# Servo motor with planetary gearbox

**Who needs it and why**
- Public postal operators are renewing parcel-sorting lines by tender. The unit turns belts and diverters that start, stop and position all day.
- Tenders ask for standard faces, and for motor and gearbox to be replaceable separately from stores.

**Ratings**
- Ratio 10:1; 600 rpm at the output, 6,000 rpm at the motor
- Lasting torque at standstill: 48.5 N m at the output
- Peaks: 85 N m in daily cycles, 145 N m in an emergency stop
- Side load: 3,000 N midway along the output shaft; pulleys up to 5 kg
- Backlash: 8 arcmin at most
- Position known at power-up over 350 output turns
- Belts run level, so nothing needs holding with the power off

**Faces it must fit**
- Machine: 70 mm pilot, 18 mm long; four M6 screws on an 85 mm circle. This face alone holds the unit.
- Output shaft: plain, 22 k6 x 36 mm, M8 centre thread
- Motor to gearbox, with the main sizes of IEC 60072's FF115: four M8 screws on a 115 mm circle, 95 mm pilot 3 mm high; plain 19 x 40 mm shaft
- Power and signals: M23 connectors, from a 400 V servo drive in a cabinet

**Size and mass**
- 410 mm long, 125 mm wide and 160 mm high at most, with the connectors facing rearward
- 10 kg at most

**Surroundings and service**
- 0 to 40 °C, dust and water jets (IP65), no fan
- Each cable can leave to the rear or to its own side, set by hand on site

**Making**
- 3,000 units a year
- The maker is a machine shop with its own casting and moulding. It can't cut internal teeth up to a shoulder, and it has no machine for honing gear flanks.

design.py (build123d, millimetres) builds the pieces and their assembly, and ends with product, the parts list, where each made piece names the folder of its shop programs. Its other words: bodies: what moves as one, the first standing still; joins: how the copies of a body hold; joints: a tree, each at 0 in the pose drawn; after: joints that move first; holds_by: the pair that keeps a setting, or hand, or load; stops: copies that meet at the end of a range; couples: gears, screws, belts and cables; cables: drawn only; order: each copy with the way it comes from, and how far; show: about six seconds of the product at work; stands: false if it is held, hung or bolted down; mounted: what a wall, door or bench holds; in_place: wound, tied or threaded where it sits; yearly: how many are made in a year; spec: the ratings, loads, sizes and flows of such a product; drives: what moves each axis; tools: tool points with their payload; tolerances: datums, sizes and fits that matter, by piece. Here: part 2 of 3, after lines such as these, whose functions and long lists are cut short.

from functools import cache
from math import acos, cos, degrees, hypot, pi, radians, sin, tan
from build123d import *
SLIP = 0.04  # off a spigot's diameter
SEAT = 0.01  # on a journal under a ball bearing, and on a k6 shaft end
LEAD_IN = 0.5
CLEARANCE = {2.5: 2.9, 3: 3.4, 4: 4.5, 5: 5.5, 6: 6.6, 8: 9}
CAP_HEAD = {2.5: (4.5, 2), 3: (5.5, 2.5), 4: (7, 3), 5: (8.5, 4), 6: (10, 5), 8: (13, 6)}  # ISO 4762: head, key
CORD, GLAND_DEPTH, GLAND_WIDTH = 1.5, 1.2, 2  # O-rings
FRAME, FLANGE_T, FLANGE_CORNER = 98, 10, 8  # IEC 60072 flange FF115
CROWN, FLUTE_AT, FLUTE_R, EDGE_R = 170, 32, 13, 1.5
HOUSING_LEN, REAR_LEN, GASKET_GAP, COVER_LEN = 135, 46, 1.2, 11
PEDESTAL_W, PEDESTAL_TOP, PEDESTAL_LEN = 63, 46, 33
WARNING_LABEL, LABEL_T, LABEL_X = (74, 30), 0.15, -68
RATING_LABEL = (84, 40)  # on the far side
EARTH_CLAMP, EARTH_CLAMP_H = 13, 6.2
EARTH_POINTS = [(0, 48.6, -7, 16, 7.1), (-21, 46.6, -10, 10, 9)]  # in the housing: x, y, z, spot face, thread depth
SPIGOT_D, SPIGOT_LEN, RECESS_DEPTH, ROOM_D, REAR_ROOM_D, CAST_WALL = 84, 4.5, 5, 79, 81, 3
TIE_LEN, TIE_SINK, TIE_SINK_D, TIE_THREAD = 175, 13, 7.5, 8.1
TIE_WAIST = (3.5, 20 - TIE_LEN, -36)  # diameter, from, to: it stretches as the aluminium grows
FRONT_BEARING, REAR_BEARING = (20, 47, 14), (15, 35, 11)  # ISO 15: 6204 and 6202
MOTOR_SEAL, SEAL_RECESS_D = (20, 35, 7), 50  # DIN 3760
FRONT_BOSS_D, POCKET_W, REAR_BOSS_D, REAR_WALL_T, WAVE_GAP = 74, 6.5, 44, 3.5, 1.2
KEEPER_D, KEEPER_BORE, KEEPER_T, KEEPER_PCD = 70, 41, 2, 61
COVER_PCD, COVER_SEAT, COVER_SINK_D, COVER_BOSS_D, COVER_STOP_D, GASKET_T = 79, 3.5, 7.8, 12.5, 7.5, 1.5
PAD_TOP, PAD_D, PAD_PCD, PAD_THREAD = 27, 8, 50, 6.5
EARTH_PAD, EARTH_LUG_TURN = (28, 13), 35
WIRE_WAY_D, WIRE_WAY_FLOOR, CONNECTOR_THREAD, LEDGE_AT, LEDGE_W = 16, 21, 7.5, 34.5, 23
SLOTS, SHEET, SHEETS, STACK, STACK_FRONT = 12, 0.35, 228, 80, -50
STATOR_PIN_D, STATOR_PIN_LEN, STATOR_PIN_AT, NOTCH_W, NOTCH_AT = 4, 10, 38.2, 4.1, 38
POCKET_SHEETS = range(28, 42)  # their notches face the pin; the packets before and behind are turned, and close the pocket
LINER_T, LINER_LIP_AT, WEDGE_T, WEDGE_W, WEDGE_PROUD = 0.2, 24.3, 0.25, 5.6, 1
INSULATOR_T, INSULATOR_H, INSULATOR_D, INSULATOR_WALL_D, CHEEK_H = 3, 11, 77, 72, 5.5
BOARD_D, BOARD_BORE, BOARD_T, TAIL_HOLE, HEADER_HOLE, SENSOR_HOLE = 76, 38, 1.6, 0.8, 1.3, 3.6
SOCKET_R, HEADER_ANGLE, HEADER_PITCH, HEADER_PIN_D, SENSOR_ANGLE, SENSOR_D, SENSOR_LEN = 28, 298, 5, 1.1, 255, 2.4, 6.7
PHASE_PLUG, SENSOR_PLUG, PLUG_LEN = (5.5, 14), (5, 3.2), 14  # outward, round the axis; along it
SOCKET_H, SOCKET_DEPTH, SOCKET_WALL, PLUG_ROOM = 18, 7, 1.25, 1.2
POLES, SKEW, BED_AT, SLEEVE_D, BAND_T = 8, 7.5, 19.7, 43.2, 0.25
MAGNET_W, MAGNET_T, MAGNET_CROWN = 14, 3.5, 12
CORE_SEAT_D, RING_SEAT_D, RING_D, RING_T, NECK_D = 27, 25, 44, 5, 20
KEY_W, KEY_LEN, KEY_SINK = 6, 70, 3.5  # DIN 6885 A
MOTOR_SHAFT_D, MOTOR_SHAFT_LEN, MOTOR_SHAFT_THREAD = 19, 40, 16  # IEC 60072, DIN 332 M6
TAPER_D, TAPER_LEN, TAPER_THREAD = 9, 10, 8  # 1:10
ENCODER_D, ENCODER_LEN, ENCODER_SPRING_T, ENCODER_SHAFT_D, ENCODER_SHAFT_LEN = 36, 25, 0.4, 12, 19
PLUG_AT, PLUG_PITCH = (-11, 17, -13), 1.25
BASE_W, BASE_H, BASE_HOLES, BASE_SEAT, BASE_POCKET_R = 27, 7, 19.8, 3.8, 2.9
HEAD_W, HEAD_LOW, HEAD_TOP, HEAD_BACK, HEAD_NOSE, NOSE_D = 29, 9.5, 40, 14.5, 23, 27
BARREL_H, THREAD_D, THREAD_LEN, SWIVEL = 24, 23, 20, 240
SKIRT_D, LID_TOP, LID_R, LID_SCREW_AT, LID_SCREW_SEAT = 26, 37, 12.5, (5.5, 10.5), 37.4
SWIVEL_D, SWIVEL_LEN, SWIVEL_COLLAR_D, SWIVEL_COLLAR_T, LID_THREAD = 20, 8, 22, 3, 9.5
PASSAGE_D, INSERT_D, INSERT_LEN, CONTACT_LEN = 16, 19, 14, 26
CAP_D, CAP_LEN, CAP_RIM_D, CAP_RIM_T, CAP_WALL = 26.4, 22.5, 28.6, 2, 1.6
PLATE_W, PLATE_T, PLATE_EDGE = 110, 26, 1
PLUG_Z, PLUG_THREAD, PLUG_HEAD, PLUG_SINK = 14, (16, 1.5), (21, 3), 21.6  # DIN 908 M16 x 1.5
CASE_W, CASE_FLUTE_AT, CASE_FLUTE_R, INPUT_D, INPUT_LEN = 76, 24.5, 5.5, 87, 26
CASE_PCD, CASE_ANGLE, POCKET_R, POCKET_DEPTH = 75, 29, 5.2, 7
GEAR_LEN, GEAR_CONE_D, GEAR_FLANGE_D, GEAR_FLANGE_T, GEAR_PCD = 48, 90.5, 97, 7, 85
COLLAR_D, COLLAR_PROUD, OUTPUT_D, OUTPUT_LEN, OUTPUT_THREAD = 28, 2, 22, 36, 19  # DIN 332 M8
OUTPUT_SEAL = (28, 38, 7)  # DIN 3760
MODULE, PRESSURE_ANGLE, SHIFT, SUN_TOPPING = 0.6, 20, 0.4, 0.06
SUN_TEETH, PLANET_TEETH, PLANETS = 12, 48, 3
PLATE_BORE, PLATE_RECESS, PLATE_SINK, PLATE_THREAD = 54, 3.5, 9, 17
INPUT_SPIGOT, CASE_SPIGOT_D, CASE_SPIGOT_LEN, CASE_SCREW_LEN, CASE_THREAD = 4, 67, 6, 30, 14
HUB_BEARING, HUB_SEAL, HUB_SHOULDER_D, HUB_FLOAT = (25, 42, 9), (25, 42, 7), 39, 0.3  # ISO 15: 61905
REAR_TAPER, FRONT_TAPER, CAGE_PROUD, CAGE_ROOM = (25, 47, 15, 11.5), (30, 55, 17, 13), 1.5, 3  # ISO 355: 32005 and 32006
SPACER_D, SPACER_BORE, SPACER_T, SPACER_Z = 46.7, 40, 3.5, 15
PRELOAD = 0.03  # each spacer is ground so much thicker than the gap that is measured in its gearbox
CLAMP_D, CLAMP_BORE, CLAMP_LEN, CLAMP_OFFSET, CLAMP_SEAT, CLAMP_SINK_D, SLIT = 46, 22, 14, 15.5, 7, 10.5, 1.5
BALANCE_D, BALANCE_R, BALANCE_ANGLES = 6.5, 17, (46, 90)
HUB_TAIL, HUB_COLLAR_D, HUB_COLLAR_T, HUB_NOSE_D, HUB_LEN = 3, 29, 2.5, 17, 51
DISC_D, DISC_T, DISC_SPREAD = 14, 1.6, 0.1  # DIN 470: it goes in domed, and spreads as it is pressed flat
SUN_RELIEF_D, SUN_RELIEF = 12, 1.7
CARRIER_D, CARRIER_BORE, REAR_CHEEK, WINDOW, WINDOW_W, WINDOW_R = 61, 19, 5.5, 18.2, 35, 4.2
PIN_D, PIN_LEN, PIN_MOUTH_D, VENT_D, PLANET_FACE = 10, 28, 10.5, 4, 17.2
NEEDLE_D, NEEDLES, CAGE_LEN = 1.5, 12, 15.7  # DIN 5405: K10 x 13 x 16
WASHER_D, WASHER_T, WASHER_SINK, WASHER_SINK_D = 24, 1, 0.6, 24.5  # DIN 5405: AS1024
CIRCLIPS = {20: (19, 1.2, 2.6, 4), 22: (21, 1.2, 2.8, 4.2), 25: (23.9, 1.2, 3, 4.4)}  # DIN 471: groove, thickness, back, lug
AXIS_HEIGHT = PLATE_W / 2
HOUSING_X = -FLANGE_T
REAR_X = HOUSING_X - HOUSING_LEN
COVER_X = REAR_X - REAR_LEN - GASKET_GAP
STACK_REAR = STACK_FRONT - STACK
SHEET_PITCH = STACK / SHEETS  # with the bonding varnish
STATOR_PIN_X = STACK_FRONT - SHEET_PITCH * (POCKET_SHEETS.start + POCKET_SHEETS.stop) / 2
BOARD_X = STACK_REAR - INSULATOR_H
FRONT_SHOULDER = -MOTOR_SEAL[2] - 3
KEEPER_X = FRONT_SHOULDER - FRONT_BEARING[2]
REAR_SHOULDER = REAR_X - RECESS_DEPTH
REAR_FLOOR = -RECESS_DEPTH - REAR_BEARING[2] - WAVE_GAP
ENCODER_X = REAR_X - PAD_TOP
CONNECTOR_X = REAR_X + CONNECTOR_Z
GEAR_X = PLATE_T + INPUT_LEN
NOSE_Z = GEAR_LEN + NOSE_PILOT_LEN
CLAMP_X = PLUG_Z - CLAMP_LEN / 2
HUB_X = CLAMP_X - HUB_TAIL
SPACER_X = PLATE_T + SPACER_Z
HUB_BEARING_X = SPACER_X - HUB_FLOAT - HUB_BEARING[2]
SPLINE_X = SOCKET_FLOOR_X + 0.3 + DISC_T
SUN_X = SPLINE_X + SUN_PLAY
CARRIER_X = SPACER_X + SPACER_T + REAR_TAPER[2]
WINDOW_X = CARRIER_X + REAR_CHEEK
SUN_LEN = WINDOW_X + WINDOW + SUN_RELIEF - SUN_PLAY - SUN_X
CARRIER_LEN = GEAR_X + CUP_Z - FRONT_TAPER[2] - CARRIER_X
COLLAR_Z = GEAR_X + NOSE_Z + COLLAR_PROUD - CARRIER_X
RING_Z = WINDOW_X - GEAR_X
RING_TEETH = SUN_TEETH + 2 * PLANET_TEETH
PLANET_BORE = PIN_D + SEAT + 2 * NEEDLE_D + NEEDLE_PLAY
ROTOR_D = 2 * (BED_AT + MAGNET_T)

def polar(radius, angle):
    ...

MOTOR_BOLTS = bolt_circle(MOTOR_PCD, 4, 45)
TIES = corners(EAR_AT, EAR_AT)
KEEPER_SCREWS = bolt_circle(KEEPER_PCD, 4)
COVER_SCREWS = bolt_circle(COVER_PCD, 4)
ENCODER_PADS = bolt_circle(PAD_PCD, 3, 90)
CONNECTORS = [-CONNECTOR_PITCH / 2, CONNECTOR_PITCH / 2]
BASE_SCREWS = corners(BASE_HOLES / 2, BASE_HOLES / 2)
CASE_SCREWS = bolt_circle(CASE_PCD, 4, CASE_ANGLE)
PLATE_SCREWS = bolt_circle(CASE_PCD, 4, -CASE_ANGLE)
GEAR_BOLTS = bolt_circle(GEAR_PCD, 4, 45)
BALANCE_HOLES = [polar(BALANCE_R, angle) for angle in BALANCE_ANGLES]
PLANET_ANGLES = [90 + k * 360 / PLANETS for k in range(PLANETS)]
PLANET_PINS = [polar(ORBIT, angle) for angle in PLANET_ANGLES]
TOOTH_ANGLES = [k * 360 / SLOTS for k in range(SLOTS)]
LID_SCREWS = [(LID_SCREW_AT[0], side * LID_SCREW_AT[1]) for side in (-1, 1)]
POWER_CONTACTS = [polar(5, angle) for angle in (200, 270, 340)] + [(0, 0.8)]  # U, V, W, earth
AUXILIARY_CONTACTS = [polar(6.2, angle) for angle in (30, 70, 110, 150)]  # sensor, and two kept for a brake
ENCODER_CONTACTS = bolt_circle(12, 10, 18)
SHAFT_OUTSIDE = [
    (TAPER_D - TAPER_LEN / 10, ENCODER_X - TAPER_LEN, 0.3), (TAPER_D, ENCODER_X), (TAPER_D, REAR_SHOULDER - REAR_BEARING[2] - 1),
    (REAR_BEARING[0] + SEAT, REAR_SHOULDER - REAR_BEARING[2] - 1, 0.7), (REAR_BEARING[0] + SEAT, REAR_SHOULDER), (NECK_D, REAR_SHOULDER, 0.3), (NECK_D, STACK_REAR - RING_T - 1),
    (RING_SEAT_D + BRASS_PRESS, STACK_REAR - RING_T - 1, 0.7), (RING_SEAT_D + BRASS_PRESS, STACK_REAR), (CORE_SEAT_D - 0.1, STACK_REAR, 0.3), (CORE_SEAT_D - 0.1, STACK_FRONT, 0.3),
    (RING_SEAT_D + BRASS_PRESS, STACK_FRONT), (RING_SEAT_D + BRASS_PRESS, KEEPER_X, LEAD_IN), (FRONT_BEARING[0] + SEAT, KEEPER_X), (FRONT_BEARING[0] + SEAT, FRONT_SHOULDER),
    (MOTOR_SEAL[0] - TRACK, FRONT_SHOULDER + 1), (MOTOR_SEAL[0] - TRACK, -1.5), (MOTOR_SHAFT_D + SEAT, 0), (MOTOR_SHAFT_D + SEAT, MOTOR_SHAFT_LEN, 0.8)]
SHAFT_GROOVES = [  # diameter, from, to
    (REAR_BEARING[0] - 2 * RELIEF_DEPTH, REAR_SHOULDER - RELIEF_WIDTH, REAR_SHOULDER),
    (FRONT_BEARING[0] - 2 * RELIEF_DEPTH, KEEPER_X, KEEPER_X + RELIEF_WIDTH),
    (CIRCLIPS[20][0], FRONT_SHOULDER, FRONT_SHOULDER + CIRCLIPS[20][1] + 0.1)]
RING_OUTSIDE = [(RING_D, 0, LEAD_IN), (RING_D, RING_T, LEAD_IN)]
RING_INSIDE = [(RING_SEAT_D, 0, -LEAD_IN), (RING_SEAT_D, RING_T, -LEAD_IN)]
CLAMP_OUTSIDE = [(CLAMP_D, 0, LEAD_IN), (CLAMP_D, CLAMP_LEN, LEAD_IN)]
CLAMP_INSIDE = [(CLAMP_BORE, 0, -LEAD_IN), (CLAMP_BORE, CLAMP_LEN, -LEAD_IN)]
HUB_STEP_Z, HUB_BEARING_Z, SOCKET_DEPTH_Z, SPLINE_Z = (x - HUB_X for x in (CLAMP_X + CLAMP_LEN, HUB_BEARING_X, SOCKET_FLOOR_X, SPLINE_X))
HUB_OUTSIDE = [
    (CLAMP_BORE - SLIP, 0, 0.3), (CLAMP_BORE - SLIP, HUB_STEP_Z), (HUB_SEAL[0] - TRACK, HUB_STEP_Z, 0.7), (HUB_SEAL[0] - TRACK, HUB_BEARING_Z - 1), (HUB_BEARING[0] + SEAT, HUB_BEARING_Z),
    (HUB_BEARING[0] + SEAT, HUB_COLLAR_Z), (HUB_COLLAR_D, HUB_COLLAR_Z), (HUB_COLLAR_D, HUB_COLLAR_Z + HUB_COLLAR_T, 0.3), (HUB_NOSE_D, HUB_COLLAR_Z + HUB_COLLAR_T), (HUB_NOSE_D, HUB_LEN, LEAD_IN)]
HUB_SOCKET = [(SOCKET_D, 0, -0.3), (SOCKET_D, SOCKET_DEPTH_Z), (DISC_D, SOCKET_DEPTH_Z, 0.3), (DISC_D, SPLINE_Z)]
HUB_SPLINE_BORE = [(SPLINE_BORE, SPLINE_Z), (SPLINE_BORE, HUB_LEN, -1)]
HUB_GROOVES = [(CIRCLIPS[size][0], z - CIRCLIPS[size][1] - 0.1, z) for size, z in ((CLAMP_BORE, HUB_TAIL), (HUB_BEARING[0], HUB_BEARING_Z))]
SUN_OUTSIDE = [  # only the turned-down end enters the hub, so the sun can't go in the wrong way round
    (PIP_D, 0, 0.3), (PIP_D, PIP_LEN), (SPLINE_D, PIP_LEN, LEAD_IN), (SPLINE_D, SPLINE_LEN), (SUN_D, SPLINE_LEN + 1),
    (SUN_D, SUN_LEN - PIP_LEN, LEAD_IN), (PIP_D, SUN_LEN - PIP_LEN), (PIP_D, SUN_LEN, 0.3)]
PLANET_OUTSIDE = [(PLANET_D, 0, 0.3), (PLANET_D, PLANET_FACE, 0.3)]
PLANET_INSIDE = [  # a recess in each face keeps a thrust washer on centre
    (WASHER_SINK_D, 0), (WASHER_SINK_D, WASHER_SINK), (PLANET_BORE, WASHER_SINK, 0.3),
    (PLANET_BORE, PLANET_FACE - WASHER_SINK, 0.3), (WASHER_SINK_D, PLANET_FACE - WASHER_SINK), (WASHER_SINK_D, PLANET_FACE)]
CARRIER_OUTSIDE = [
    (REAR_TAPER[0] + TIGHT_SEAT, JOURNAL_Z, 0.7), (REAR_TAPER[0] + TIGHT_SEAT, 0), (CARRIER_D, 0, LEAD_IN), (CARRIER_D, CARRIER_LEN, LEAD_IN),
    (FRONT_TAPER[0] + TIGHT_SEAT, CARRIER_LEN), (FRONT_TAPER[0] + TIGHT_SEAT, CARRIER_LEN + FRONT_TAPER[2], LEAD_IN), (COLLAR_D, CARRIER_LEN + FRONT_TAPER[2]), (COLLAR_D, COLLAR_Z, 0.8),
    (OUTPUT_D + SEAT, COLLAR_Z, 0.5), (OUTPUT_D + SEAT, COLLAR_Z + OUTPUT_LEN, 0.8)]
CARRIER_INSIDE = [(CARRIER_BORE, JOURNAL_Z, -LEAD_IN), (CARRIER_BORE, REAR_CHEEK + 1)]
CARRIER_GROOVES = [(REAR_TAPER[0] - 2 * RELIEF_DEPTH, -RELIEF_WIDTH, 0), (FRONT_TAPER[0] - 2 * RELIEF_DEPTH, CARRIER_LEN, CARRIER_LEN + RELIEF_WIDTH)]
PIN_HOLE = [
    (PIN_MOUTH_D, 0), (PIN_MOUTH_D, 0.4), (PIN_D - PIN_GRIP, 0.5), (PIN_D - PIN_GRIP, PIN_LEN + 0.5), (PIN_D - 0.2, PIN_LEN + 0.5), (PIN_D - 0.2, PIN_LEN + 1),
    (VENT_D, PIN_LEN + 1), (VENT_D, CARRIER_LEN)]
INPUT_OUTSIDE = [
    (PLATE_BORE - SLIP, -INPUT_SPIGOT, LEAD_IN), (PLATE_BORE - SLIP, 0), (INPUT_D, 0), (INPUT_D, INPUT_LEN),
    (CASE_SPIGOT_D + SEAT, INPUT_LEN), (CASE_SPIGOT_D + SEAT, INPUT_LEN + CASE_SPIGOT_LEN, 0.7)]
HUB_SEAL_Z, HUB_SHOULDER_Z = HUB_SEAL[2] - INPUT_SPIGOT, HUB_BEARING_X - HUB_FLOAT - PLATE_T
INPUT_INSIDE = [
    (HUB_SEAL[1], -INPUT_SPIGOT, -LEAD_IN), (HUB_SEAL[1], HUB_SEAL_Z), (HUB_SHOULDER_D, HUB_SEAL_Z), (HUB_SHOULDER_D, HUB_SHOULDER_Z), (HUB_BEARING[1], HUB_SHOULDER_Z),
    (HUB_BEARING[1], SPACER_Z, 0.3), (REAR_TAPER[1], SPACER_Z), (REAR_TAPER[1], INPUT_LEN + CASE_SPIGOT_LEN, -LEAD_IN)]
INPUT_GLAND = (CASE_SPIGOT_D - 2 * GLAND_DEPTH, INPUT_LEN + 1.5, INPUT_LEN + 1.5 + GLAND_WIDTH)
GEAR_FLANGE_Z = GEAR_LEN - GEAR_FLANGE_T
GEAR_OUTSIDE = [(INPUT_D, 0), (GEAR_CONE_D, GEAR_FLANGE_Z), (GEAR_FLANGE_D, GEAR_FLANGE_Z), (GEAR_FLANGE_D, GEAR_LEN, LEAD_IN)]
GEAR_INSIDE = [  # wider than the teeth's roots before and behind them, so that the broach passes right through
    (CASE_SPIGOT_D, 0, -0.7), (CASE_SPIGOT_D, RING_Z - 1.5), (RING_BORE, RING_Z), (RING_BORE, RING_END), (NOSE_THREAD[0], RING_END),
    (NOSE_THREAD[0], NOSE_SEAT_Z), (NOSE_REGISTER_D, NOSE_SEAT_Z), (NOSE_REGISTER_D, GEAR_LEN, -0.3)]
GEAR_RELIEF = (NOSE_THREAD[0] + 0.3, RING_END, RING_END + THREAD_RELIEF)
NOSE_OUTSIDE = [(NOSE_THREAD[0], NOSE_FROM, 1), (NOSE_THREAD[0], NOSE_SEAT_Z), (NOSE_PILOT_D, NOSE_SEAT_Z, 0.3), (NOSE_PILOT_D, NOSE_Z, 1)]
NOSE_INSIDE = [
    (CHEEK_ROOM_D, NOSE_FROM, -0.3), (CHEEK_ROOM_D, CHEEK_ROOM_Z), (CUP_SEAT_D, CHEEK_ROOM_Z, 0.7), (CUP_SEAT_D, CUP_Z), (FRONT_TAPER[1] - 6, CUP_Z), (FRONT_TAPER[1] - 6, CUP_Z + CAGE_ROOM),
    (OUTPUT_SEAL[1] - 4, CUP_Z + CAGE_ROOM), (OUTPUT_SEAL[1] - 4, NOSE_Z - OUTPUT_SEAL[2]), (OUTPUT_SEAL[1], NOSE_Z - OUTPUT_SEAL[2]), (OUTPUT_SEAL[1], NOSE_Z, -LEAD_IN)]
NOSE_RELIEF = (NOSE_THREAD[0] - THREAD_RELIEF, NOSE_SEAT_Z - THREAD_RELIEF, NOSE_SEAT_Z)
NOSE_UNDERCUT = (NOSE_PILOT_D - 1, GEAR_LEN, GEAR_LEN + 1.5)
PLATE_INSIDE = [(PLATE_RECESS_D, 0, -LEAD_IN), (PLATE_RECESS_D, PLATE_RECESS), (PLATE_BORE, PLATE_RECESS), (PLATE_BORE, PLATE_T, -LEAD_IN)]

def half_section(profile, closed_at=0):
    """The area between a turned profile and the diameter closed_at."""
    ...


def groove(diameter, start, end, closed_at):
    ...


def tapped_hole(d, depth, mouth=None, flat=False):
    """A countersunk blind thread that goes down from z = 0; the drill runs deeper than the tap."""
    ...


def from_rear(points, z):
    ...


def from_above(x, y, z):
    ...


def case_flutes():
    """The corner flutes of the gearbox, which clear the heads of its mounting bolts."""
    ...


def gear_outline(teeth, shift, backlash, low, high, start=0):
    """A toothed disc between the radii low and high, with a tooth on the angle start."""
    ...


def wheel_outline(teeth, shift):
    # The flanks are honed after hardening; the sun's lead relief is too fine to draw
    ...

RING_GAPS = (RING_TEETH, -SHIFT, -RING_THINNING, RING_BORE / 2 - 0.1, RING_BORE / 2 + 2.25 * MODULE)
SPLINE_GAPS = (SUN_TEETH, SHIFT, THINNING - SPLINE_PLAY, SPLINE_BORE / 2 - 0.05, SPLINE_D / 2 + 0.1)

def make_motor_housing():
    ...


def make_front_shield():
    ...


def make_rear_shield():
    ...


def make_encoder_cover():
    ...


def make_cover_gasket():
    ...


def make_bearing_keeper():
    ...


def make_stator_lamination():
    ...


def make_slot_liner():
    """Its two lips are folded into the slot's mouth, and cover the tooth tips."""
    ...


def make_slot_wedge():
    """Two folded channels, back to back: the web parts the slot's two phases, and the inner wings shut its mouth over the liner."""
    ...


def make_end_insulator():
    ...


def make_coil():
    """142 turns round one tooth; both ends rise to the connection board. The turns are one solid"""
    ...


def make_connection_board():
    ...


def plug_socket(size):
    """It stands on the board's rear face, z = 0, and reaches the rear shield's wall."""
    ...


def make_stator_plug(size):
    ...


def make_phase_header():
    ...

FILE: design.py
def make_temperature_sensor():
    """Its tip lies between two coil heads."""
    socket = plug_socket(SENSOR_PLUG)
    with BuildPart() as sensor:
        add(socket)
        revolve(half_section([(SENSOR_HOLE - 0.1, 0), (SENSOR_HOLE - 0.1, BOARD_T + 2), (SENSOR_D, BOARD_T + 2.8), (SENSOR_D, BOARD_T + SENSOR_LEN, 0.7)]), Axis.Z)
    return sensor.part


# ================================================================ motor: rotor
def make_motor_shaft():
    with BuildPart() as shaft:
        revolve(half_section(SHAFT_OUTSIDE), Axis.Z)
        for relief in SHAFT_GROOVES:
            revolve(groove(*relief, CORE_SEAT_D), Axis.Z, mode=Mode.SUBTRACT)
        with BuildSketch(Plane.YZ.offset(CORE_SEAT_D / 2 - KEY_SINK)):
            with Locations((0, STACK_FRONT - STACK / 2)):
                SlotOverall(KEY_LEN, KEY_W, rotation=90)
        extrude(amount=KEY_W, mode=Mode.SUBTRACT)
        with Locations((0, 0, MOTOR_SHAFT_LEN)):
            add(tapped_hole(6, MOTOR_SHAFT_THREAD, 9), mode=Mode.SUBTRACT)
        with Locations(from_rear([(0, 0)], ENCODER_X - TAPER_LEN)):
            add(tapped_hole(3, TAPER_THREAD, 4.4), mode=Mode.SUBTRACT)
    return shaft.part


def sleeve_outline():
    """Eight magnet beds, half the skew off the keyway: the second sleeve goes on the other way round."""
    with BuildSketch() as outline:
        Circle(SLEEVE_D / 2)
        with PolarLocations(BED_AT + MAGNET_T / 2, POLES, SKEW / 2):
            RectangleRounded(MAGNET_T, MAGNET_W + 0.6, 0.25, mode=Mode.SUBTRACT)
    return outline.sketch


def sleeve_bore():
    with BuildSketch() as bore:
        Circle(CORE_SEAT_D / 2)
        RectangleRounded(CORE_SEAT_D / 2 + KEY_W - KEY_SINK + 0.3, KEY_W + 0.06, 0.3, align=(Align.MIN, Align.CENTER))
    return bore.sketch


def make_rotor_sleeve():
    with BuildPart() as sleeve:
        extrude(sleeve_outline(), STACK / 2)
        extrude(sleeve_bore(), STACK / 2, mode=Mode.SUBTRACT)
    return sleeve.part


def make_magnet():
    with BuildPart() as magnet:
        with BuildSketch():
            Rectangle(MAGNET_T + 1, MAGNET_W, align=(Align.MIN, Align.CENTER))
            with Locations((MAGNET_T - MAGNET_CROWN, 0)):
                Circle(MAGNET_CROWN, mode=Mode.INTERSECT)
        extrude(amount=STACK / 2)
    return magnet.part


def make_balancing_ring():
    with BuildPart() as ring:
        revolve(half_section(RING_OUTSIDE), Axis.Z)
        revolve(half_section(RING_INSIDE), Axis.Z, mode=Mode.SUBTRACT)
    return ring.part


def make_key():
    with BuildPart() as key:
        with BuildSketch(Plane.YZ):
            SlotOverall(KEY_LEN, KEY_W, rotation=90)
        extrude(amount=KEY_W)
        chamfer(key.faces().filter_by(Plane.YZ).edges(), 0.3)
    return key.part


# ================================================================ encoder
def make_encoder_body():
    """With its three-armed torque spring at z = 0, and the socket of its plug."""
    with BuildPart() as body:
        with BuildSketch():
            Circle(ENCODER_D / 2)
            with PolarLocations(PAD_PCD / 4, 3, 90):
                SlotCenterToCenter(PAD_PCD / 2, PAD_D)
            with Locations(ENCODER_PADS):
                Circle(CLEARANCE[3] / 2, mode=Mode.SUBTRACT)
        extrude(amount=-ENCODER_SPRING_T)
        revolve(half_section([(ENCODER_D, -ENCODER_LEN, 1), (ENCODER_D, -2), (ENCODER_D - 10, -2), (ENCODER_D - 10, -ENCODER_SPRING_T)]), Axis.Z)
        with Locations(PLUG_AT):
            Box(14, 8, 6)
            with Locations((0, 2, 0)):
                add(make_encoder_plug(-SLIP), mode=Mode.SUBTRACT)
        Hole(ENCODER_SHAFT_D / 2 + 0.05)
    return body.part


def make_encoder_shaft():
    with BuildPart() as shaft:
        revolve(half_section([(ENCODER_SHAFT_D, -ENCODER_SHAFT_LEN, 0.3), (ENCODER_SHAFT_D, 0, 0.3)]), Axis.Z)
        revolve(half_section([(CLEARANCE[3], -ENCODER_SHAFT_LEN), (CLEARANCE[3], -TAPER_LEN - 1), (TAPER_D - (TAPER_LEN + 1) / 10, -TAPER_LEN - 1), (TAPER_D, 0)]), Axis.Z, mode=Mode.SUBTRACT)
    return shaft.part


@cache
def make_encoder_plug(wider=0.0):
    with BuildPart() as plug:
        Box(9 * PLUG_PITCH + wider, 7, 3.2)
        with Locations((2, 0, 2)):  # key
            Box(2, 7, 0.8)
    return plug.part


def make_earth_lug():
    with BuildPart() as lug:
        with BuildSketch():
            Circle(3.2)
            Rectangle(3.4, 7, align=(Align.CENTER, Align.MIN))
            Circle(1.6, mode=Mode.SUBTRACT)
        extrude(amount=-0.8)
        with Locations(from_above(0, 7, -1.7)):
            Cylinder(1.7, 5)
    return lug.part


# ================================================================ connectors: z up from the pedestal, the barrel along -X
def make_connector_base():
    neck, top = SWIVEL_D - 0.06, BASE_H + SWIVEL_LEN
    with BuildPart() as base:
        with BuildSketch():
            RectangleRounded(BASE_W, BASE_W, 3)
        extrude(amount=BASE_H)
        fillet(base.faces().sort_by(Axis.Z)[-1].edges(), 0.5)
        with BuildSketch(Plane.XY.offset(BASE_SEAT)):  # the screws' heads stand in open corners
            with PolarLocations(0, 4):
                with Locations((BASE_HOLES / 2 - BASE_POCKET_R, BASE_HOLES / 2 - BASE_POCKET_R)):
                    RectangleRounded(BASE_W / 2, BASE_W / 2, BASE_POCKET_R, align=Align.MIN)
        extrude(amount=BASE_H, mode=Mode.SUBTRACT)
        with Locations(BASE_SCREWS):
            Hole(CLEARANCE[3] / 2)
        revolve(half_section([(neck, BASE_H), (neck, top - SWIVEL_COLLAR_T), (SWIVEL_COLLAR_D - 0.06, top - SWIVEL_COLLAR_T), (SWIVEL_COLLAR_D - 0.06, top, LEAD_IN)]), Axis.Z)
        revolve(groove(SWIVEL_D - 1, BASE_H, BASE_H + 2, SWIVEL_D + 3).rotate(Axis.Z, -10), Axis.Z, 20)  # stop of the swivel
        revolve(groove(WIRE_WAY_D + 1.6, 0, GLAND_DEPTH, WIRE_WAY_D + 1.6 + 2 * GLAND_WIDTH), Axis.Z, mode=Mode.SUBTRACT)
        Hole(PASSAGE_D / 2)
    return base.part


def head_plan(inset=0.0):
    with BuildSketch() as plan:
        with Locations((HEAD_BACK - inset, 0)):
            Rectangle(HEAD_BACK + 7 - inset, HEAD_W - 2 * inset, align=(Align.MAX, Align.CENTER))
        fillet(plan.vertices().group_by(Axis.X)[-1], 13 - inset)
    return plan.sketch


def lid_side(grown=0.0):
    """All that lies on the lid's side of the seam."""
    with BuildPart() as side:
        with BuildSketch(Plane.XZ):
            with Locations((-grown, 0)):
                Rectangle(2 * HEAD_W, LID_TOP + grown, align=Align.MIN)
            fillet(vertices().group_by(Axis.Y)[-1].sort_by(Axis.X)[0], LID_R + grown)
        extrude(amount=HEAD_W, both=True)
    return side.part


@cache
def connector_shell():
    """Head and lid as one; they close round the collar on the base's neck."""
    height, edge, top = HEAD_TOP - HEAD_LOW, 2.5, BASE_H + SWIVEL_LEN
    wide, narrow, core = lid_side(0.2), lid_side(-0.2), head_plan(0.5)
    with BuildPart() as seam:
        add(wide)
        add(narrow, mode=Mode.SUBTRACT)
        split(bisect_by=Plane.XY.offset(HEAD_LOW + edge))
        extrude(core, HEAD_TOP, mode=Mode.SUBTRACT)
    with BuildPart() as shell:
        extrude(Plane.XY.offset(HEAD_LOW) * head_plan(), height)
        fillet([e for e in shell.edges().filter_by(Plane.XY) if e.center().X > -6.9], edge)
        for x, share in ((-7, 0), (-13, 0.1), (-19, 0.55), (-HEAD_NOSE, 1)):
            width, tall = (size + (NOSE_D - size) * share for size in (HEAD_W, height))
            with BuildSketch(Plane.YZ.offset(x)):
                with Locations((0, (HEAD_LOW + height / 2) * (1 - share) + BARREL_H * share)):
                    RectangleRounded(width, tall, edge + (NOSE_D / 2 - 0.3 - edge) * share)
        loft()
        revolve(half_section([(SKIRT_D, BASE_H + 0.1), (SKIRT_D, HEAD_LOW + edge)]), Axis.Z)
        add(seam.part, mode=Mode.SUBTRACT)
        with BuildSketch(Plane.XY.offset(HEAD_TOP)):  # the lid's two catches
            with PolarLocations(HEAD_BACK - 3.2, 2, -19, 38, endpoint=True):
                SlotOverall(4.2, 1.4, rotation=90)
        extrude(amount=-1.5, mode=Mode.SUBTRACT)
        revolve(half_section([
            (SWIVEL_D, BASE_H), (SWIVEL_D, top - SWIVEL_COLLAR_T - 0.05), (SWIVEL_COLLAR_D, top - SWIVEL_COLLAR_T - 0.05), (SWIVEL_COLLAR_D, top),
            (INSERT_D, top), (INSERT_D, HEAD_TOP - 4, 2)]), Axis.Z, mode=Mode.SUBTRACT)
        revolve(groove(SWIVEL_D - 1, BASE_H, BASE_H + 2.3, SWIVEL_D + 3.6).rotate(Axis.Z, -SWIVEL / 2 - 10), Axis.Z, SWIVEL + 20, mode=Mode.SUBTRACT)
        with BuildSketch(Plane.YZ):
            with Locations((0, BARREL_H)):
                Circle(INSERT_D / 2 - 0.5)
        extrude(amount=-HEAD_NOSE, mode=Mode.SUBTRACT)
    return shell.part


def make_connector_head():
    shell, lid = connector_shell(), lid_side()
    with BuildPart() as head:
        add(shell)
        add(lid, mode=Mode.SUBTRACT)
        with Locations([(x, y, HEAD_TOP) for x, y in LID_SCREWS]):
            CounterBoreHole(CLEARANCE[2.5] / 2, 3.1, HEAD_TOP - LID_SCREW_SEAT, LID_THREAD)
    return head.part


def make_connector_lid():
    shell, side = connector_shell(), lid_side()
    with BuildPart() as lid:
        add(shell)
        add(side, mode=Mode.INTERSECT)
        with Locations([(x, y, LID_SCREW_SEAT) for x, y in LID_SCREWS]):
            Hole(2.5 / 2, LID_THREAD)
    return lid.part


def make_connector_barrel():
    """M23 x 1, drawn from the head's nose outward."""
    with BuildPart() as barrel:
        revolve(half_section([(NOSE_D - 1, 0), (NOSE_D - 1, 1), (THREAD_D, 1), (THREAD_D, THREAD_LEN + 1, 0.7)], INSERT_D), Axis.Z)
    return barrel.part


def make_insert(contacts):
    with BuildPart() as insert:
        revolve(half_section([(INSERT_D - 1, -INSERT_LEN / 2, 0.5), (INSERT_D - 1, 0), (INSERT_D, 0), (INSERT_D, INSERT_LEN / 2, 0.5)]), Axis.Z)
        for points, d in contacts:
            with Locations(points):
                Hole(d / 2)
    return insert.part


def make_contact(pin):
    with BuildPart() as contact:
        revolve(half_section([(pin + 1, -INSERT_LEN / 2 - 3), (pin + 1, INSERT_LEN / 2), (pin, INSERT_LEN / 2), (pin, CONTACT_LEN - INSERT_LEN / 2 - 3, pin / 4)]), Axis.Z)
    return contact.part


def make_protective_cap():
    """Open at z = 0."""
    floor = CAP_LEN - CAP_WALL
    with BuildPart() as cap:
        revolve(half_section([(CAP_D - 0.4, 0, 0.3), (CAP_D, CAP_LEN - CAP_RIM_T), (CAP_RIM_D, CAP_LEN - CAP_RIM_T), (CAP_RIM_D - 0.1, CAP_LEN, 0.6)]), Axis.Z)
        revolve(half_section([(THREAD_D + 0.65, 0, -0.4), (THREAD_D + 0.15, floor)]), Axis.Z, mode=Mode.SUBTRACT)
        with Locations((0, 0, 1)), PolarLocations(THREAD_D / 2 + 0.55, 6):  # ribs bite into the barrel's thread
            Cone(0.45, 0.85, floor - 1, align=(Align.CENTER, Align.CENTER, Align.MIN))
    return cap.part


def make_earth_clamp():
    with BuildPart() as clamp:
        with BuildSketch():
            RectangleRounded(EARTH_CLAMP, EARTH_CLAMP, 3.2)
        extrude(amount=EARTH_CLAMP_H + 1)
        fillet(clamp.faces().sort_by(Axis.Z)[-1].edges(), 1.2)
        with Locations((0, 0, EARTH_CLAMP_H)):
            Box(2 * EARTH_CLAMP, 9, 2, align=(Align.CENTER, Align.CENTER, Align.MIN), mode=Mode.SUBTRACT)
        with Locations((0, -4.3, 0), (0, 4.3, 0)):  # ways for the earth wire
            Cylinder(1.1, EARTH_CLAMP, rotation=(0, 90, 0), mode=Mode.SUBTRACT)
        Hole(CLEARANCE[5] / 2)
    return clamp.part


def make_label(length, width):
    with BuildPart() as label:
        with BuildSketch(Plane.XY.offset(-length / 2)):
            with Locations((0, -CROWN)):
                Circle(CROWN + LABEL_T)
                Circle(CROWN, mode=Mode.SUBTRACT)
        extrude(amount=length)
        with BuildSketch(Plane.XZ):
            RectangleRounded(width, length, 2)
        extrude(amount=2, both=True, mode=Mode.INTERSECT)
    return label.part


# ================================================================ gearbox
def make_adapter_plate():
    with BuildPart() as plate:
        with BuildSketch():
            RectangleRounded(PLATE_W, PLATE_W, PLATE_EDGE + 0.5)
        extrude(amount=PLATE_T)
        chamfer(plate.faces().filter_by(Plane.XY).edges(), LEAD_IN)
        revolve(half_section(PLATE_INSIDE), Axis.Z, mode=Mode.SUBTRACT)
        with Locations(from_rear(MOTOR_BOLTS, 0)):
            add(tapped_hole(8, PLATE_THREAD), mode=Mode.SUBTRACT)
        with Locations(from_rear(PLATE_SCREWS, 0)):
            CounterBoreHole(CLEARANCE[5] / 2, 5, PLATE_SINK, PLATE_T)
        with Locations(Plane((-PLATE_W / 2, -CLAMP_OFFSET, PLUG_Z), (0, 1, 0), (-1, 0, 0))):  # the key's way to the clamp screw
            CounterBoreHole(PLUG_THREAD[0] / 2, PLUG_SINK / 2, PLUG_HEAD[1], 18)
            Hole((PLUG_THREAD[0] - PLUG_THREAD[1]) / 2, PLATE_W / 2 - 10)
    return plate.part


def make_input_housing():
    flutes = case_flutes()
    with BuildPart() as housing:
        revolve(half_section(INPUT_OUTSIDE), Axis.Z)
        revolve(half_section(INPUT_INSIDE), Axis.Z, mode=Mode.SUBTRACT)
        revolve(groove(*INPUT_GLAND, CASE_W), Axis.Z, mode=Mode.SUBTRACT)
        Box(CASE_W, CASE_W, 4 * INPUT_LEN, mode=Mode.INTERSECT)
        extrude(flutes, INPUT_LEN, mode=Mode.SUBTRACT)
        with BuildSketch():  # pockets for the heads of the case screws
            with PolarLocations(0, 4):
                with Locations((CASE_SCREWS[0][0] - POCKET_R, CASE_SCREWS[0][1] - POCKET_R)):
                    RectangleRounded(24, 24, POCKET_R, align=Align.MIN)
        extrude(amount=POCKET_DEPTH, mode=Mode.SUBTRACT)
        with Locations(CASE_SCREWS):
            Hole(CLEARANCE[5] / 2, INPUT_LEN)
        with Locations(from_rear(PLATE_SCREWS, 0)):
            add(tapped_hole(5, CASE_THREAD + 1), mode=Mode.SUBTRACT)
    return housing.part


def make_gear_housing():
    flutes, gaps = case_flutes(), Plane.XY.offset(RING_Z - 2) * gear_outline(*RING_GAPS, start=180 / RING_TEETH)
    with BuildPart() as housing:
        revolve(half_section(GEAR_OUTSIDE), Axis.Z)
        revolve(half_section(GEAR_INSIDE), Axis.Z, mode=Mode.SUBTRACT)
        revolve(groove(*GEAR_RELIEF, 0), Axis.Z, mode=Mode.SUBTRACT)
        Box(CASE_W, CASE_W, 2 * NOSE_Z, mode=Mode.INTERSECT)
        extrude(flutes, GEAR_FLANGE_Z, mode=Mode.SUBTRACT)
        with Locations([(x, y, GEAR_LEN) for x, y in GEAR_BOLTS]):
            Hole(CLEARANCE[6] / 2, GEAR_FLANGE_T)
        with Locations(from_rear(CASE_SCREWS, 0)):
            add(tapped_hole(5, CASE_THREAD - 1), mode=Mode.SUBTRACT)
        extrude(gaps, WINDOW + 3, dir=(0, 0, 1), mode=Mode.SUBTRACT)  # ring gear
    return housing.part


def make_output_nose():
    with BuildPart() as nose:
        revolve(half_section(NOSE_OUTSIDE), Axis.Z)
        revolve(half_section(NOSE_INSIDE), Axis.Z, mode=Mode.SUBTRACT)
        for cut in (NOSE_RELIEF, NOSE_UNDERCUT):
            revolve(groove(*cut, CASE_W), Axis.Z, mode=Mode.SUBTRACT)
    return nose.part


def make_preload_spacer():
    with BuildPart() as spacer:
        with BuildSketch():
            Circle(SPACER_D / 2)
            Circle(SPACER_BORE / 2, mode=Mode.SUBTRACT)
        extrude(amount=SPACER_T + PRELOAD)
    return spacer.part


def make_carrier():
    with BuildPart() as pin_hole:  # its vent also takes the drift that drives the pin out
        revolve(half_section(PIN_HOLE), Axis.Z)
    with BuildPart() as carrier:
        revolve(half_section(CARRIER_OUTSIDE), Axis.Z)
        revolve(half_section(CARRIER_INSIDE), Axis.Z, mode=Mode.SUBTRACT)
        for relief in CARRIER_GROOVES:
            revolve(groove(*relief, CARRIER_D), Axis.Z, mode=Mode.SUBTRACT)
        for angle in PLANET_ANGLES:  # a window for each planet
            with BuildSketch(Plane((0, 0, REAR_CHEEK + WINDOW / 2), (*polar(1, angle + 90), 0), (*polar(1, angle), 0))):
                RectangleRounded(WINDOW_W, WINDOW, WINDOW_R)
            extrude(amount=CARRIER_D, mode=Mode.SUBTRACT)
        with Locations(PLANET_PINS):
            add(pin_hole.part, mode=Mode.SUBTRACT)
        with Locations(from_rear([(0, 0)], 0)):  # room before the sun's end
            Hole(SUN_RELIEF_D / 2, REAR_CHEEK + WINDOW + SUN_RELIEF)
        with Locations((0, 0, COLLAR_Z + OUTPUT_LEN)):
            add(tapped_hole(8, OUTPUT_THREAD, 11.5), mode=Mode.SUBTRACT)
    return carrier.part

def make_planet():
    teeth = wheel_outline(PLANET_TEETH, -SHIFT)
    with BuildPart() as planet:
        revolve(half_section(PLANET_OUTSIDE), Axis.Z)
        revolve(half_section(PLANET_INSIDE), Axis.Z, mode=Mode.SUBTRACT)
        extrude(teeth, PLANET_FACE, dir=(0, 0, 1), mode=Mode.INTERSECT)
    return planet.part


def make_sun():
    """Toothed from end to end: it floats in the hub's spline, and finds its middle between the planets."""
    teeth = wheel_outline(SUN_TEETH, SHIFT)
    with BuildPart() as sun:
        revolve(half_section(SUN_OUTSIDE), Axis.Z)
        extrude(teeth, SUN_LEN, dir=(0, 0, 1), mode=Mode.INTERSECT)
    return sun.part


def make_input_hub():
    spline = Plane.XY.offset(SPLINE_Z) * gear_outline(*SPLINE_GAPS)
    with BuildPart() as hub:
        revolve(half_section(HUB_OUTSIDE), Axis.Z)
        revolve(half_section(HUB_SOCKET), Axis.Z, mode=Mode.SUBTRACT)
        revolve(half_section(HUB_SPLINE_BORE), Axis.Z, mode=Mode.SUBTRACT)
        for cut in HUB_GROOVES:
            revolve(groove(*cut, HUB_COLLAR_D), Axis.Z, mode=Mode.SUBTRACT)
        Box(SLIT, HUB_COLLAR_D, 2 * (HUB_STEP_Z - 0.5), mode=Mode.SUBTRACT)
        extrude(spline, HUB_LEN - SPLINE_Z, dir=(0, 0, 1), mode=Mode.SUBTRACT)
    return hub.part


def make_clamp_ring():
    with BuildPart() as ring:
        revolve(half_section(CLAMP_OUTSIDE), Axis.Z)
        revolve(half_section(CLAMP_INSIDE), Axis.Z, mode=Mode.SUBTRACT)
        Box(SLIT, CLAMP_D, 2 * CLAMP_LEN, align=(Align.CENTER, Align.MAX, Align.CENTER), mode=Mode.SUBTRACT)
        with Locations(Plane((-CLAMP_D / 2, -CLAMP_OFFSET, CLAMP_LEN / 2), (0, 1, 0), (-1, 0, 0))):
            Hole(CLEARANCE[6] / 2, CLAMP_D / 2)
            Hole(3, CLAMP_D)
        with BuildSketch(Plane.YZ.offset(-CLAMP_SEAT)):  # seat of the screw's head, open to the rim
            with Locations((-CLAMP_OFFSET - CLAMP_SINK_D / 2, CLAMP_LEN / 2)):
                SlotCenterToCenter(CLAMP_SINK_D, CLAMP_SINK_D)
        extrude(amount=-CLAMP_D / 2, mode=Mode.SUBTRACT)
        with Locations(BALANCE_HOLES):  # they balance the seat and the slit
            Hole(BALANCE_D / 2)
    return ring.part


# ================================================================ standard parts
@cache
def make_cap_screw(d, length):
    head, key = CAP_HEAD[d]
    with BuildPart() as screw:
        revolve(half_section([(d, -length, min(0.12 * d, 0.6)), (d, 0), (head, 0), (head, d, 0.09 * d)]), Axis.Z)
        with BuildSketch(Plane.XY.offset(d)):
            RegularPolygon(key / 2, 6, major_radius=False)
        extrude(amount=-0.55 * d, mode=Mode.SUBTRACT)
    return screw.part


def make_tie_screw():
    screw, waist = make_cap_screw(4, TIE_LEN), groove(*TIE_WAIST, CAP_HEAD[4][0])
    with BuildPart() as tie:
        add(screw)
        revolve(waist, Axis.Z, mode=Mode.SUBTRACT)
    return tie.part


def make_access_plug():
    with BuildPart() as plug:
        revolve(half_section([(PLUG_THREAD[0], -12, 0.8), (PLUG_THREAD[0], 0), (PLUG_HEAD[0], 0), (PLUG_HEAD[0], PLUG_HEAD[1], 0.3)]), Axis.Z)
        with BuildSketch(Plane.XY.offset(PLUG_HEAD[1])):
            RegularPolygon(4, 6, major_radius=False)
        extrude(amount=-7.5, mode=Mode.SUBTRACT)
    return plug.part


def make_ring(bore, outside, width, edge=0.0):
    with BuildPart() as ring:
        revolve(groove(bore, 0, width, outside), Axis.Z)
        if edge:
            chamfer(ring.edges().filter_by(GeomType.CIRCLE), edge)
    return ring.part


def ball_track(bore, outside, width, gap):
    """The face between the rings of a ball bearing: it bulges where the balls run in the outer ring. Balls, cage and shields are left out"""
    land = bore + 0.32 * (outside - bore) + gap
    return [(land, 0), (land, 0.3 * width), (land + 1, 0.4 * width), (land + 1, 0.6 * width), (land, 0.7 * width), (land, width)]


def make_inner_ring(bore, outside, width):
    with BuildPart() as ring:
        revolve(half_section(ball_track(bore, outside, width, 0)), Axis.Z)
        revolve(half_section([(bore, 0, -0.4), (bore, width, -0.4)]), Axis.Z, mode=Mode.SUBTRACT)
    return ring.part


def make_outer_ring(bore, outside, width):
    with BuildPart() as ring:
        revolve(half_section([(outside, 0, 0.4), (outside, width, 0.4)]), Axis.Z)
        revolve(half_section(ball_track(bore, outside, width, 0.06)), Axis.Z, mode=Mode.SUBTRACT)
    return ring.part


def make_cone(bore, outside, width, cup):
    """Inner ring of a tapered roller bearing with its rollers, and their cage, which stands out past the cup; its back face is z = 0."""
    with BuildPart() as cone:
        revolve(half_section([(bore + 11, 0, 0.3), (bore + 11, 1.5), (outside - 4.1, 1.5), (outside - 4.1, width - cup), (outside - 9.1, width - 1.5), (bore + 6, width - 1.5), (bore + 6, width, 0.3)]), Axis.Z)
        revolve(groove(outside - 12, width - 2, width + CAGE_PROUD, outside - 9.6), Axis.Z)
        revolve(half_section([(bore, 0, -0.8), (bore, width, -0.4)]), Axis.Z, mode=Mode.SUBTRACT)
    return cone.part


def make_cup(bore, outside, width, cup):
    with BuildPart() as ring:
        revolve(half_section([(outside, width - cup, 0.3), (outside, width, 0.8)]), Axis.Z)
        revolve(half_section([(outside - 4, width - cup), (outside - 9, width - 1.5), (outside - 9, width)]), Axis.Z, mode=Mode.SUBTRACT)
    return ring.part


def make_needle_cage():
    middle = (PIN_D + SEAT + PLANET_BORE) / 2
    with BuildPart() as cage:
        revolve(groove(middle - 0.9, -CAGE_LEN / 2, CAGE_LEN / 2, middle + 0.9), Axis.Z)
        with PolarLocations(middle / 2, NEEDLES):
            Cylinder(NEEDLE_D / 2, CAGE_LEN - 2)
    return cage.part


def make_shaft_seal(bore, outside, width):
    """Open side and lip toward z = 0."""
    middle = (bore + outside) / 2
    with BuildPart() as seal:
        revolve(half_section([
            (outside, 0, 0.6), (outside, width, 0.4), (middle + 1, width), (middle + 1, width - 0.4), (bore + 0.6, width - 0.4), (bore + 0.6, width - 1.2), (bore + 1.6, width - 2),
            (bore - 0.3, 2), (bore + 1.6, 1), (bore + 3.6, 1), (bore + 4, width - 2), (outside - 3, width - 2)], outside - 3), Axis.Z)
    return seal.part


def make_o_ring(bore):
    with BuildPart() as ring:
        Torus((bore + CORD) / 2, CORD / 2)
    return ring.part


def make_circlip(size):
    """It tapers from its back to the lugs."""
    root, thickness, back, lug = CIRCLIPS[size]
    eyes = [polar((root + lug) / 2, 90 + side * degrees(1.4 * lug / (root + lug))) for side in (-1, 1)]
    with BuildPart() as clip:
        with BuildSketch():
            with Locations((0, -back / 4)):
                Circle(root / 2 + 0.75 * back)
            Circle(root / 2, mode=Mode.SUBTRACT)
            with Locations(eyes):
                Circle(lug / 2 - 0.1)
                Circle(lug / 5, mode=Mode.SUBTRACT)
            Rectangle(0.6 * lug, root, align=(Align.CENTER, Align.MIN), mode=Mode.SUBTRACT)
        extrude(amount=thickness)
    return clip.part


def make_wave_washer():
    """Three waves, drawn a tenth higher than the gap they press in."""
    strip, rise = 0.4, WAVE_GAP + 0.1 - 0.4
    rims = [Edge.make_spline([Vector(*polar(d / 2, angle), rise * (1 + cos(radians(3 * angle))) / 2) for angle in range(0, 360, 10)], periodic=True) for d in (REAR_BEARING[1] - 6, REAR_BEARING[1] - 0.6)]
    with BuildPart() as washer:
        add(Solid.extrude(Face.make_surface_from_curves(*rims), (0, 0, strip)))
    return washer.part


def make_pin(d, length, edge=None):
    edge = edge or d / 12
    with BuildPart() as pin:
        revolve(half_section([(d, 0, edge), (d, length, edge)]), Axis.Z)
    return pin.part


# ================================================================ places
def on_axis(x, at=(0, 0), turn=0):
    """A piece whose Z points to the output."""
    return Plane((x, at[0], AXIS_HEIGHT + at[1]), (0, 1, 0), (1, 0, 0)).location * Rot(0, 0, turn)


def rearward(x, at=(0, 0)):
    return on_axis(x, at) * Rot(180, 0, 0)


def on_pedestal(y, z=0, at=(0, 0), turn=0):
    return Location((CONNECTOR_X + at[0], y + at[1], AXIS_HEIGHT + PEDESTAL_TOP + z), (0, 0, turn))


def in_barrel(y, z=0, at=(0, 0)):
    return on_pedestal(y) * Plane((-HEAD_NOSE, 0, BARREL_H), (0, -1, 0), (-1, 0, 0)).location * Location((*at, z))


def from_the_side(y):
    return Plane((PLUG_Z, y, AXIS_HEIGHT - CLAMP_OFFSET), (1, 0, 0), (0, -1, 0)).location


NEAR, FAR = CONNECTORS
ROWS = [on_axis(STACK_REAR), rearward(STACK_FRONT)]
PLANET_X = WINDOW_X + (WINDOW - PLANET_FACE) / 2
SHEET_TURNS = [0 if k in POCKET_SHEETS else 120 if k < POCKET_SHEETS.start else 240 for k in range(SHEETS)]
HEADER, SENSOR = [on_axis(BOARD_X - BOARD_T, polar(SOCKET_R, angle), angle) for angle in (HEADER_ANGLE, SENSOR_ANGLE)]
PLUGGED = Pos(0, 0, SOCKET_DEPTH - SOCKET_H)
EARTH_LUG = on_axis(ENCODER_X, EARTH_PAD, EARTH_LUG_TURN)
EARTH_A, EARTH_B = [on_axis(HOUSING_X) * from_above(*point[:3]) for point in EARTH_POINTS]

if __name__ == "__main__":
    lamination, liner, wedge, coil, insulator = make_stator_lamination(), make_slot_liner(), make_slot_wedge(), make_coil(), make_end_insulator()
    sleeve, magnet, balancing_ring = make_rotor_sleeve(), make_magnet(), make_balancing_ring()
    base, head, lid, barrel, cap = make_connector_base(), make_connector_head(), make_connector_lid(), make_connector_barrel(), make_protective_cap()
    power_contact, signal_contact = make_contact(2), make_contact(1)
    planet, pin, needles, washer = make_planet(), make_pin(PIN_D + SEAT, PIN_LEN), make_needle_cage(), make_ring(PIN_D + 0.1, WASHER_D, WASHER_T)
    base_o_ring, tie_screw = make_o_ring(WIRE_WAY_D + 2), make_tie_screw()
    assembly = Compound(children=[
        on_axis(GEAR_X) * make_gear_housing(),  # Gear housing-1
        on_axis(GEAR_X) * make_output_nose(),  # Output nose-1
        on_axis(PLATE_T) * make_input_housing(),  # Input housing-1
        on_axis(0) * make_adapter_plate(),  # Adapter plate-1
        on_axis(0) * make_front_shield(),  # Front shield-1
        on_axis(HOUSING_X) * make_motor_housing(),  # Motor housing-1
        on_axis(REAR_X) * make_rear_shield(),  # Rear shield-1
        on_axis(COVER_X - (GASKET_T - GASKET_GAP) / 2) * make_cover_gasket(),  # Cover gasket-1
        on_axis(COVER_X) * make_encoder_cover(),  # Encoder cover-1
        on_axis(HOUSING_X - GLAND_WIDTH / 2) * make_o_ring(FRONT_BOSS_D),  # Front O-ring-1
        on_axis(REAR_X - GLAND_WIDTH / 2) * make_o_ring(SPIGOT_D),  # Rear O-ring-1
        *[rearward(REAR_X - REAR_LEN + TIE_SINK, at) * tie_screw for at in TIES],  # Tie screw, thread lock
        *[rearward(COVER_X - COVER_SEAT, at) * make_cap_screw(4, 12) for at in COVER_SCREWS],  # Cover screw, thread lock
        on_axis(LABEL_X, (0, FRAME / 2)) * make_label(*WARNING_LABEL),  # Warning label-1
        on_axis(LABEL_X, (FRAME / 2, 0), -90) * make_label(*RATING_LABEL),  # Rating label-1
        EARTH_A * make_earth_clamp(),  # Earth clamp-1
        EARTH_A * Pos(0, 0, EARTH_CLAMP_H) * make_cap_screw(5, 12),  # Earth clamp screw-1
        EARTH_B * Pos(0, 0, 1) * make_cap_screw(5, 8),  # Bonding screw-1
        EARTH_B * make_ring(5.3, 9, 1),  # Bonding washer-1
        *[on_axis(STACK_FRONT - (k + 1) * SHEET_PITCH, turn=turn) * lamination for k, turn in enumerate(SHEET_TURNS)],  # Stator lamination
        on_axis(STATOR_PIN_X) * from_above(0, -STATOR_PIN_AT - STATOR_PIN_LEN, 0) * make_pin(STATOR_PIN_D, STATOR_PIN_LEN),  # Stator pin-1
        *[place * insulator for place in (on_axis(STACK_FRONT), rearward(STACK_REAR))],  # End insulator
        *[on_axis(STACK_REAR - INSULATOR_T, turn=angle) * liner for angle in TOOTH_ANGLES],  # Slot liner
        *[on_axis(STACK_FRONT - STACK / 2, turn=angle) * coil for angle in TOOTH_ANGLES],  # Coil
        *[on_axis(STACK_REAR - INSULATOR_T - WEDGE_PROUD, turn=angle) * wedge for angle in TOOTH_ANGLES],  # Slot wedge
        on_axis(BOARD_X - BOARD_T) * make_connection_board(),  # Connection board-1
        HEADER * make_phase_header(),  # Phase header-1
        HEADER * PLUGGED * make_stator_plug(PHASE_PLUG),  # Phase plug-1
        SENSOR * make_temperature_sensor(),  # Temperature sensor-1
        SENSOR * PLUGGED * make_stator_plug(SENSOR_PLUG),  # Sensor plug-1
        on_axis(0) * make_motor_shaft(),  # Motor shaft-1
        on_axis(STACK_FRONT - STACK / 2, (CORE_SEAT_D / 2 - KEY_SINK, 0)) * make_key(),  # Rotor key-1
        *[row * sleeve for row in ROWS],  # Rotor sleeve
        *[row * Rot(0, 0, SKEW / 2 + k * 360 / POLES) * Pos(BED_AT, 0, 0) * magnet for row in ROWS for k in range(POLES)],  # Rotor magnet
        on_axis(STACK_REAR) * make_ring(ROTOR_D, ROTOR_D + 2 * BAND_T, STACK),  # Rotor band-1
        *[on_axis(x) * balancing_ring for x in (STACK_FRONT, STACK_REAR - RING_T)],  # Balancing ring
        on_axis(KEEPER_X) * make_outer_ring(*FRONT_BEARING),  # Front bearing outer ring-1
        on_axis(KEEPER_X) * make_inner_ring(*FRONT_BEARING),  # Front bearing inner ring-1
        on_axis(KEEPER_X - KEEPER_T) * make_bearing_keeper(),  # Bearing keeper-1
        *[rearward(KEEPER_X - KEEPER_T, at) * make_cap_screw(4, 12) for at in KEEPER_SCREWS],  # Keeper screw, thread lock
        on_axis(FRONT_SHOULDER) * make_circlip(20),  # Shaft circlip-1
        on_axis(-MOTOR_SEAL[2]) * make_shaft_seal(*MOTOR_SEAL),  # Motor shaft seal-1
        rearward(REAR_SHOULDER) * make_outer_ring(*REAR_BEARING),  # Rear bearing outer ring-1
        rearward(REAR_SHOULDER) * make_inner_ring(*REAR_BEARING),  # Rear bearing inner ring-1
        on_axis(REAR_X + REAR_FLOOR - 0.05) * make_wave_washer(),  # Wave washer-1
        on_axis(ENCODER_X) * make_encoder_body(),  # Encoder body-1
        on_axis(ENCODER_X) * make_encoder_shaft(),  # Encoder shaft-1
        rearward(ENCODER_X - ENCODER_SHAFT_LEN) * make_cap_screw(3, 16),  # Encoder centre screw, thread lock-1
        *[rearward(ENCODER_X - ENCODER_SPRING_T, at) * make_cap_screw(3, 6) for at in ENCODER_PADS],  # Encoder screw, thread lock
        on_axis(ENCODER_X) * Pos(PLUG_AT) * Pos(0, 2, 0) * make_encoder_plug(),  # Encoder plug-1
        EARTH_LUG * make_earth_lug(),  # Earth lug-1
        rearward(ENCODER_X - 0.8, EARTH_PAD) * make_cap_screw(3, 6),  # Earth lug screw, thread lock-1
        *[on_pedestal(y, GLAND_DEPTH / 2) * base_o_ring for y in CONNECTORS],  # Connector O-ring
        *[on_pedestal(y, BASE_SEAT, at) * make_cap_screw(3, 10) for y in CONNECTORS for at in BASE_SCREWS],  # Connector screw, thread lock
        on_pedestal(NEAR, turn=90) * base,  # Encoder connector base-1
        on_pedestal(NEAR) * head,  # Encoder connector head-1
        on_pedestal(NEAR) * lid,  # Encoder connector lid-1
        in_barrel(NEAR) * barrel,  # Encoder connector barrel-1
        in_barrel(NEAR) * make_insert([(ENCODER_CONTACTS, 2)]),  # Encoder connector insert-1
        *[in_barrel(NEAR, at=at) * signal_contact for at in ENCODER_CONTACTS],  # Encoder contact
        on_pedestal(FAR, turn=-90) * base,  # Power connector base-1
        on_pedestal(FAR) * head,  # Power connector head-1
        on_pedestal(FAR) * lid,  # Power connector lid-1
        in_barrel(FAR) * barrel,  # Power connector barrel-1
        in_barrel(FAR) * make_insert([(POWER_CONTACTS, 3), (AUXILIARY_CONTACTS, 2)]),  # Power connector insert-1
        *[in_barrel(FAR, at=at) * power_contact for at in POWER_CONTACTS],  # Power contact
        *[in_barrel(FAR, at=at) * signal_contact for at in AUXILIARY_CONTACTS],  # Auxiliary contact
        *[on_pedestal(y, LID_SCREW_SEAT, at) * make_cap_screw(2.5, 8) for y in CONNECTORS for at in LID_SCREWS],  # Lid screw, thread lock
        *[in_barrel(y, 1) * cap for y in CONNECTORS],  # Protective cap
        *[rearward(-FLANGE_T, at) * make_cap_screw(8, 25) for at in MOTOR_BOLTS],  # Flange screw, thread lock
        *[rearward(PLATE_SINK, at) * make_cap_screw(5, CASE_SCREW_LEN) for at in PLATE_SCREWS],  # Plate screw, thread lock
        *[rearward(PLATE_T + POCKET_DEPTH, at) * make_cap_screw(5, CASE_SCREW_LEN) for at in CASE_SCREWS],  # Case screw, thread lock
        from_the_side(PLUG_HEAD[1] - PLATE_W / 2) * make_access_plug(),  # Access plug-1
        on_axis(HUB_X) * make_input_hub(),  # Input hub-1
        on_axis(CLAMP_X) * make_clamp_ring(),  # Clamp ring-1
        rearward(CLAMP_X) * make_circlip(22),  # Clamp circlip-1
        from_the_side(-CLAMP_SEAT) * make_cap_screw(6, 20),  # Clamp screw, thread lock-1
        on_axis(SUN_X) * make_sun(),  # Sun gear-1
        rearward(SPLINE_X) * make_pin(DISC_D + DISC_SPREAD, DISC_T, 0.3),  # Sealing disc-1
        rearward(PLATE_T + HUB_SEAL_Z) * make_shaft_seal(*HUB_SEAL),  # Hub seal-1
        on_axis(HUB_BEARING_X) * make_outer_ring(*HUB_BEARING),  # Hub bearing outer ring-1
        on_axis(HUB_BEARING_X) * make_inner_ring(*HUB_BEARING),  # Hub bearing inner ring-1
        rearward(HUB_BEARING_X) * make_circlip(25),  # Hub circlip-1
        on_axis(SPACER_X - PRELOAD / 2) * make_preload_spacer(),  # Preload spacer-1
        on_axis(PLATE_T + INPUT_GLAND[1] + GLAND_WIDTH / 2) * make_o_ring(CASE_SPIGOT_D - 2 * CORD),  # Case O-ring-1
        on_axis(CARRIER_X) * make_carrier(),  # Carrier-1
        rearward(CARRIER_X) * make_cone(*REAR_TAPER),  # Rear carrier bearing cone-1
        rearward(CARRIER_X) * make_cup(*REAR_TAPER),  # Rear carrier bearing cup-1
        on_axis(CARRIER_X + CARRIER_LEN) * make_cone(*FRONT_TAPER),  # Output bearing cone-1
        on_axis(CARRIER_X + CARRIER_LEN) * make_cup(*FRONT_TAPER),  # Output bearing cup-1
        on_axis(GEAR_X + NOSE_Z - OUTPUT_SEAL[2]) * make_shaft_seal(*OUTPUT_SEAL),  # Output seal-1
        *[on_axis(PLANET_X, at, 180 / PLANET_TEETH) * planet for at in PLANET_PINS],  # Planet gear
        *[on_axis(CARRIER_X + 0.5, at) * pin for at in PLANET_PINS],  # Planet pin
        *[on_axis(WINDOW_X + WINDOW / 2, at) * needles for at in PLANET_PINS],  # Needle cage
        *[on_axis(WINDOW_X + z, at) * washer for at in PLANET_PINS for z in (0, WINDOW - WASHER_T)],  # Thrust washer
    ])


# ================================================================ product
def copies(name, count, first=1):
    return [f"{name}-{k}" for k in range(first, first + count)]


def made(material, finish, name):
    return {"folder": name.lower().replace(" ", "_"), "material": material, "finish": finish}


def bought(name, finish="steel", material="steel", **more):
    return {"bought": name, "finish": finish, "material": material, **more}


def screw(size, finish="blackened steel"):
    return {"bought": f"ISO4762 {size}", "finish": finish}
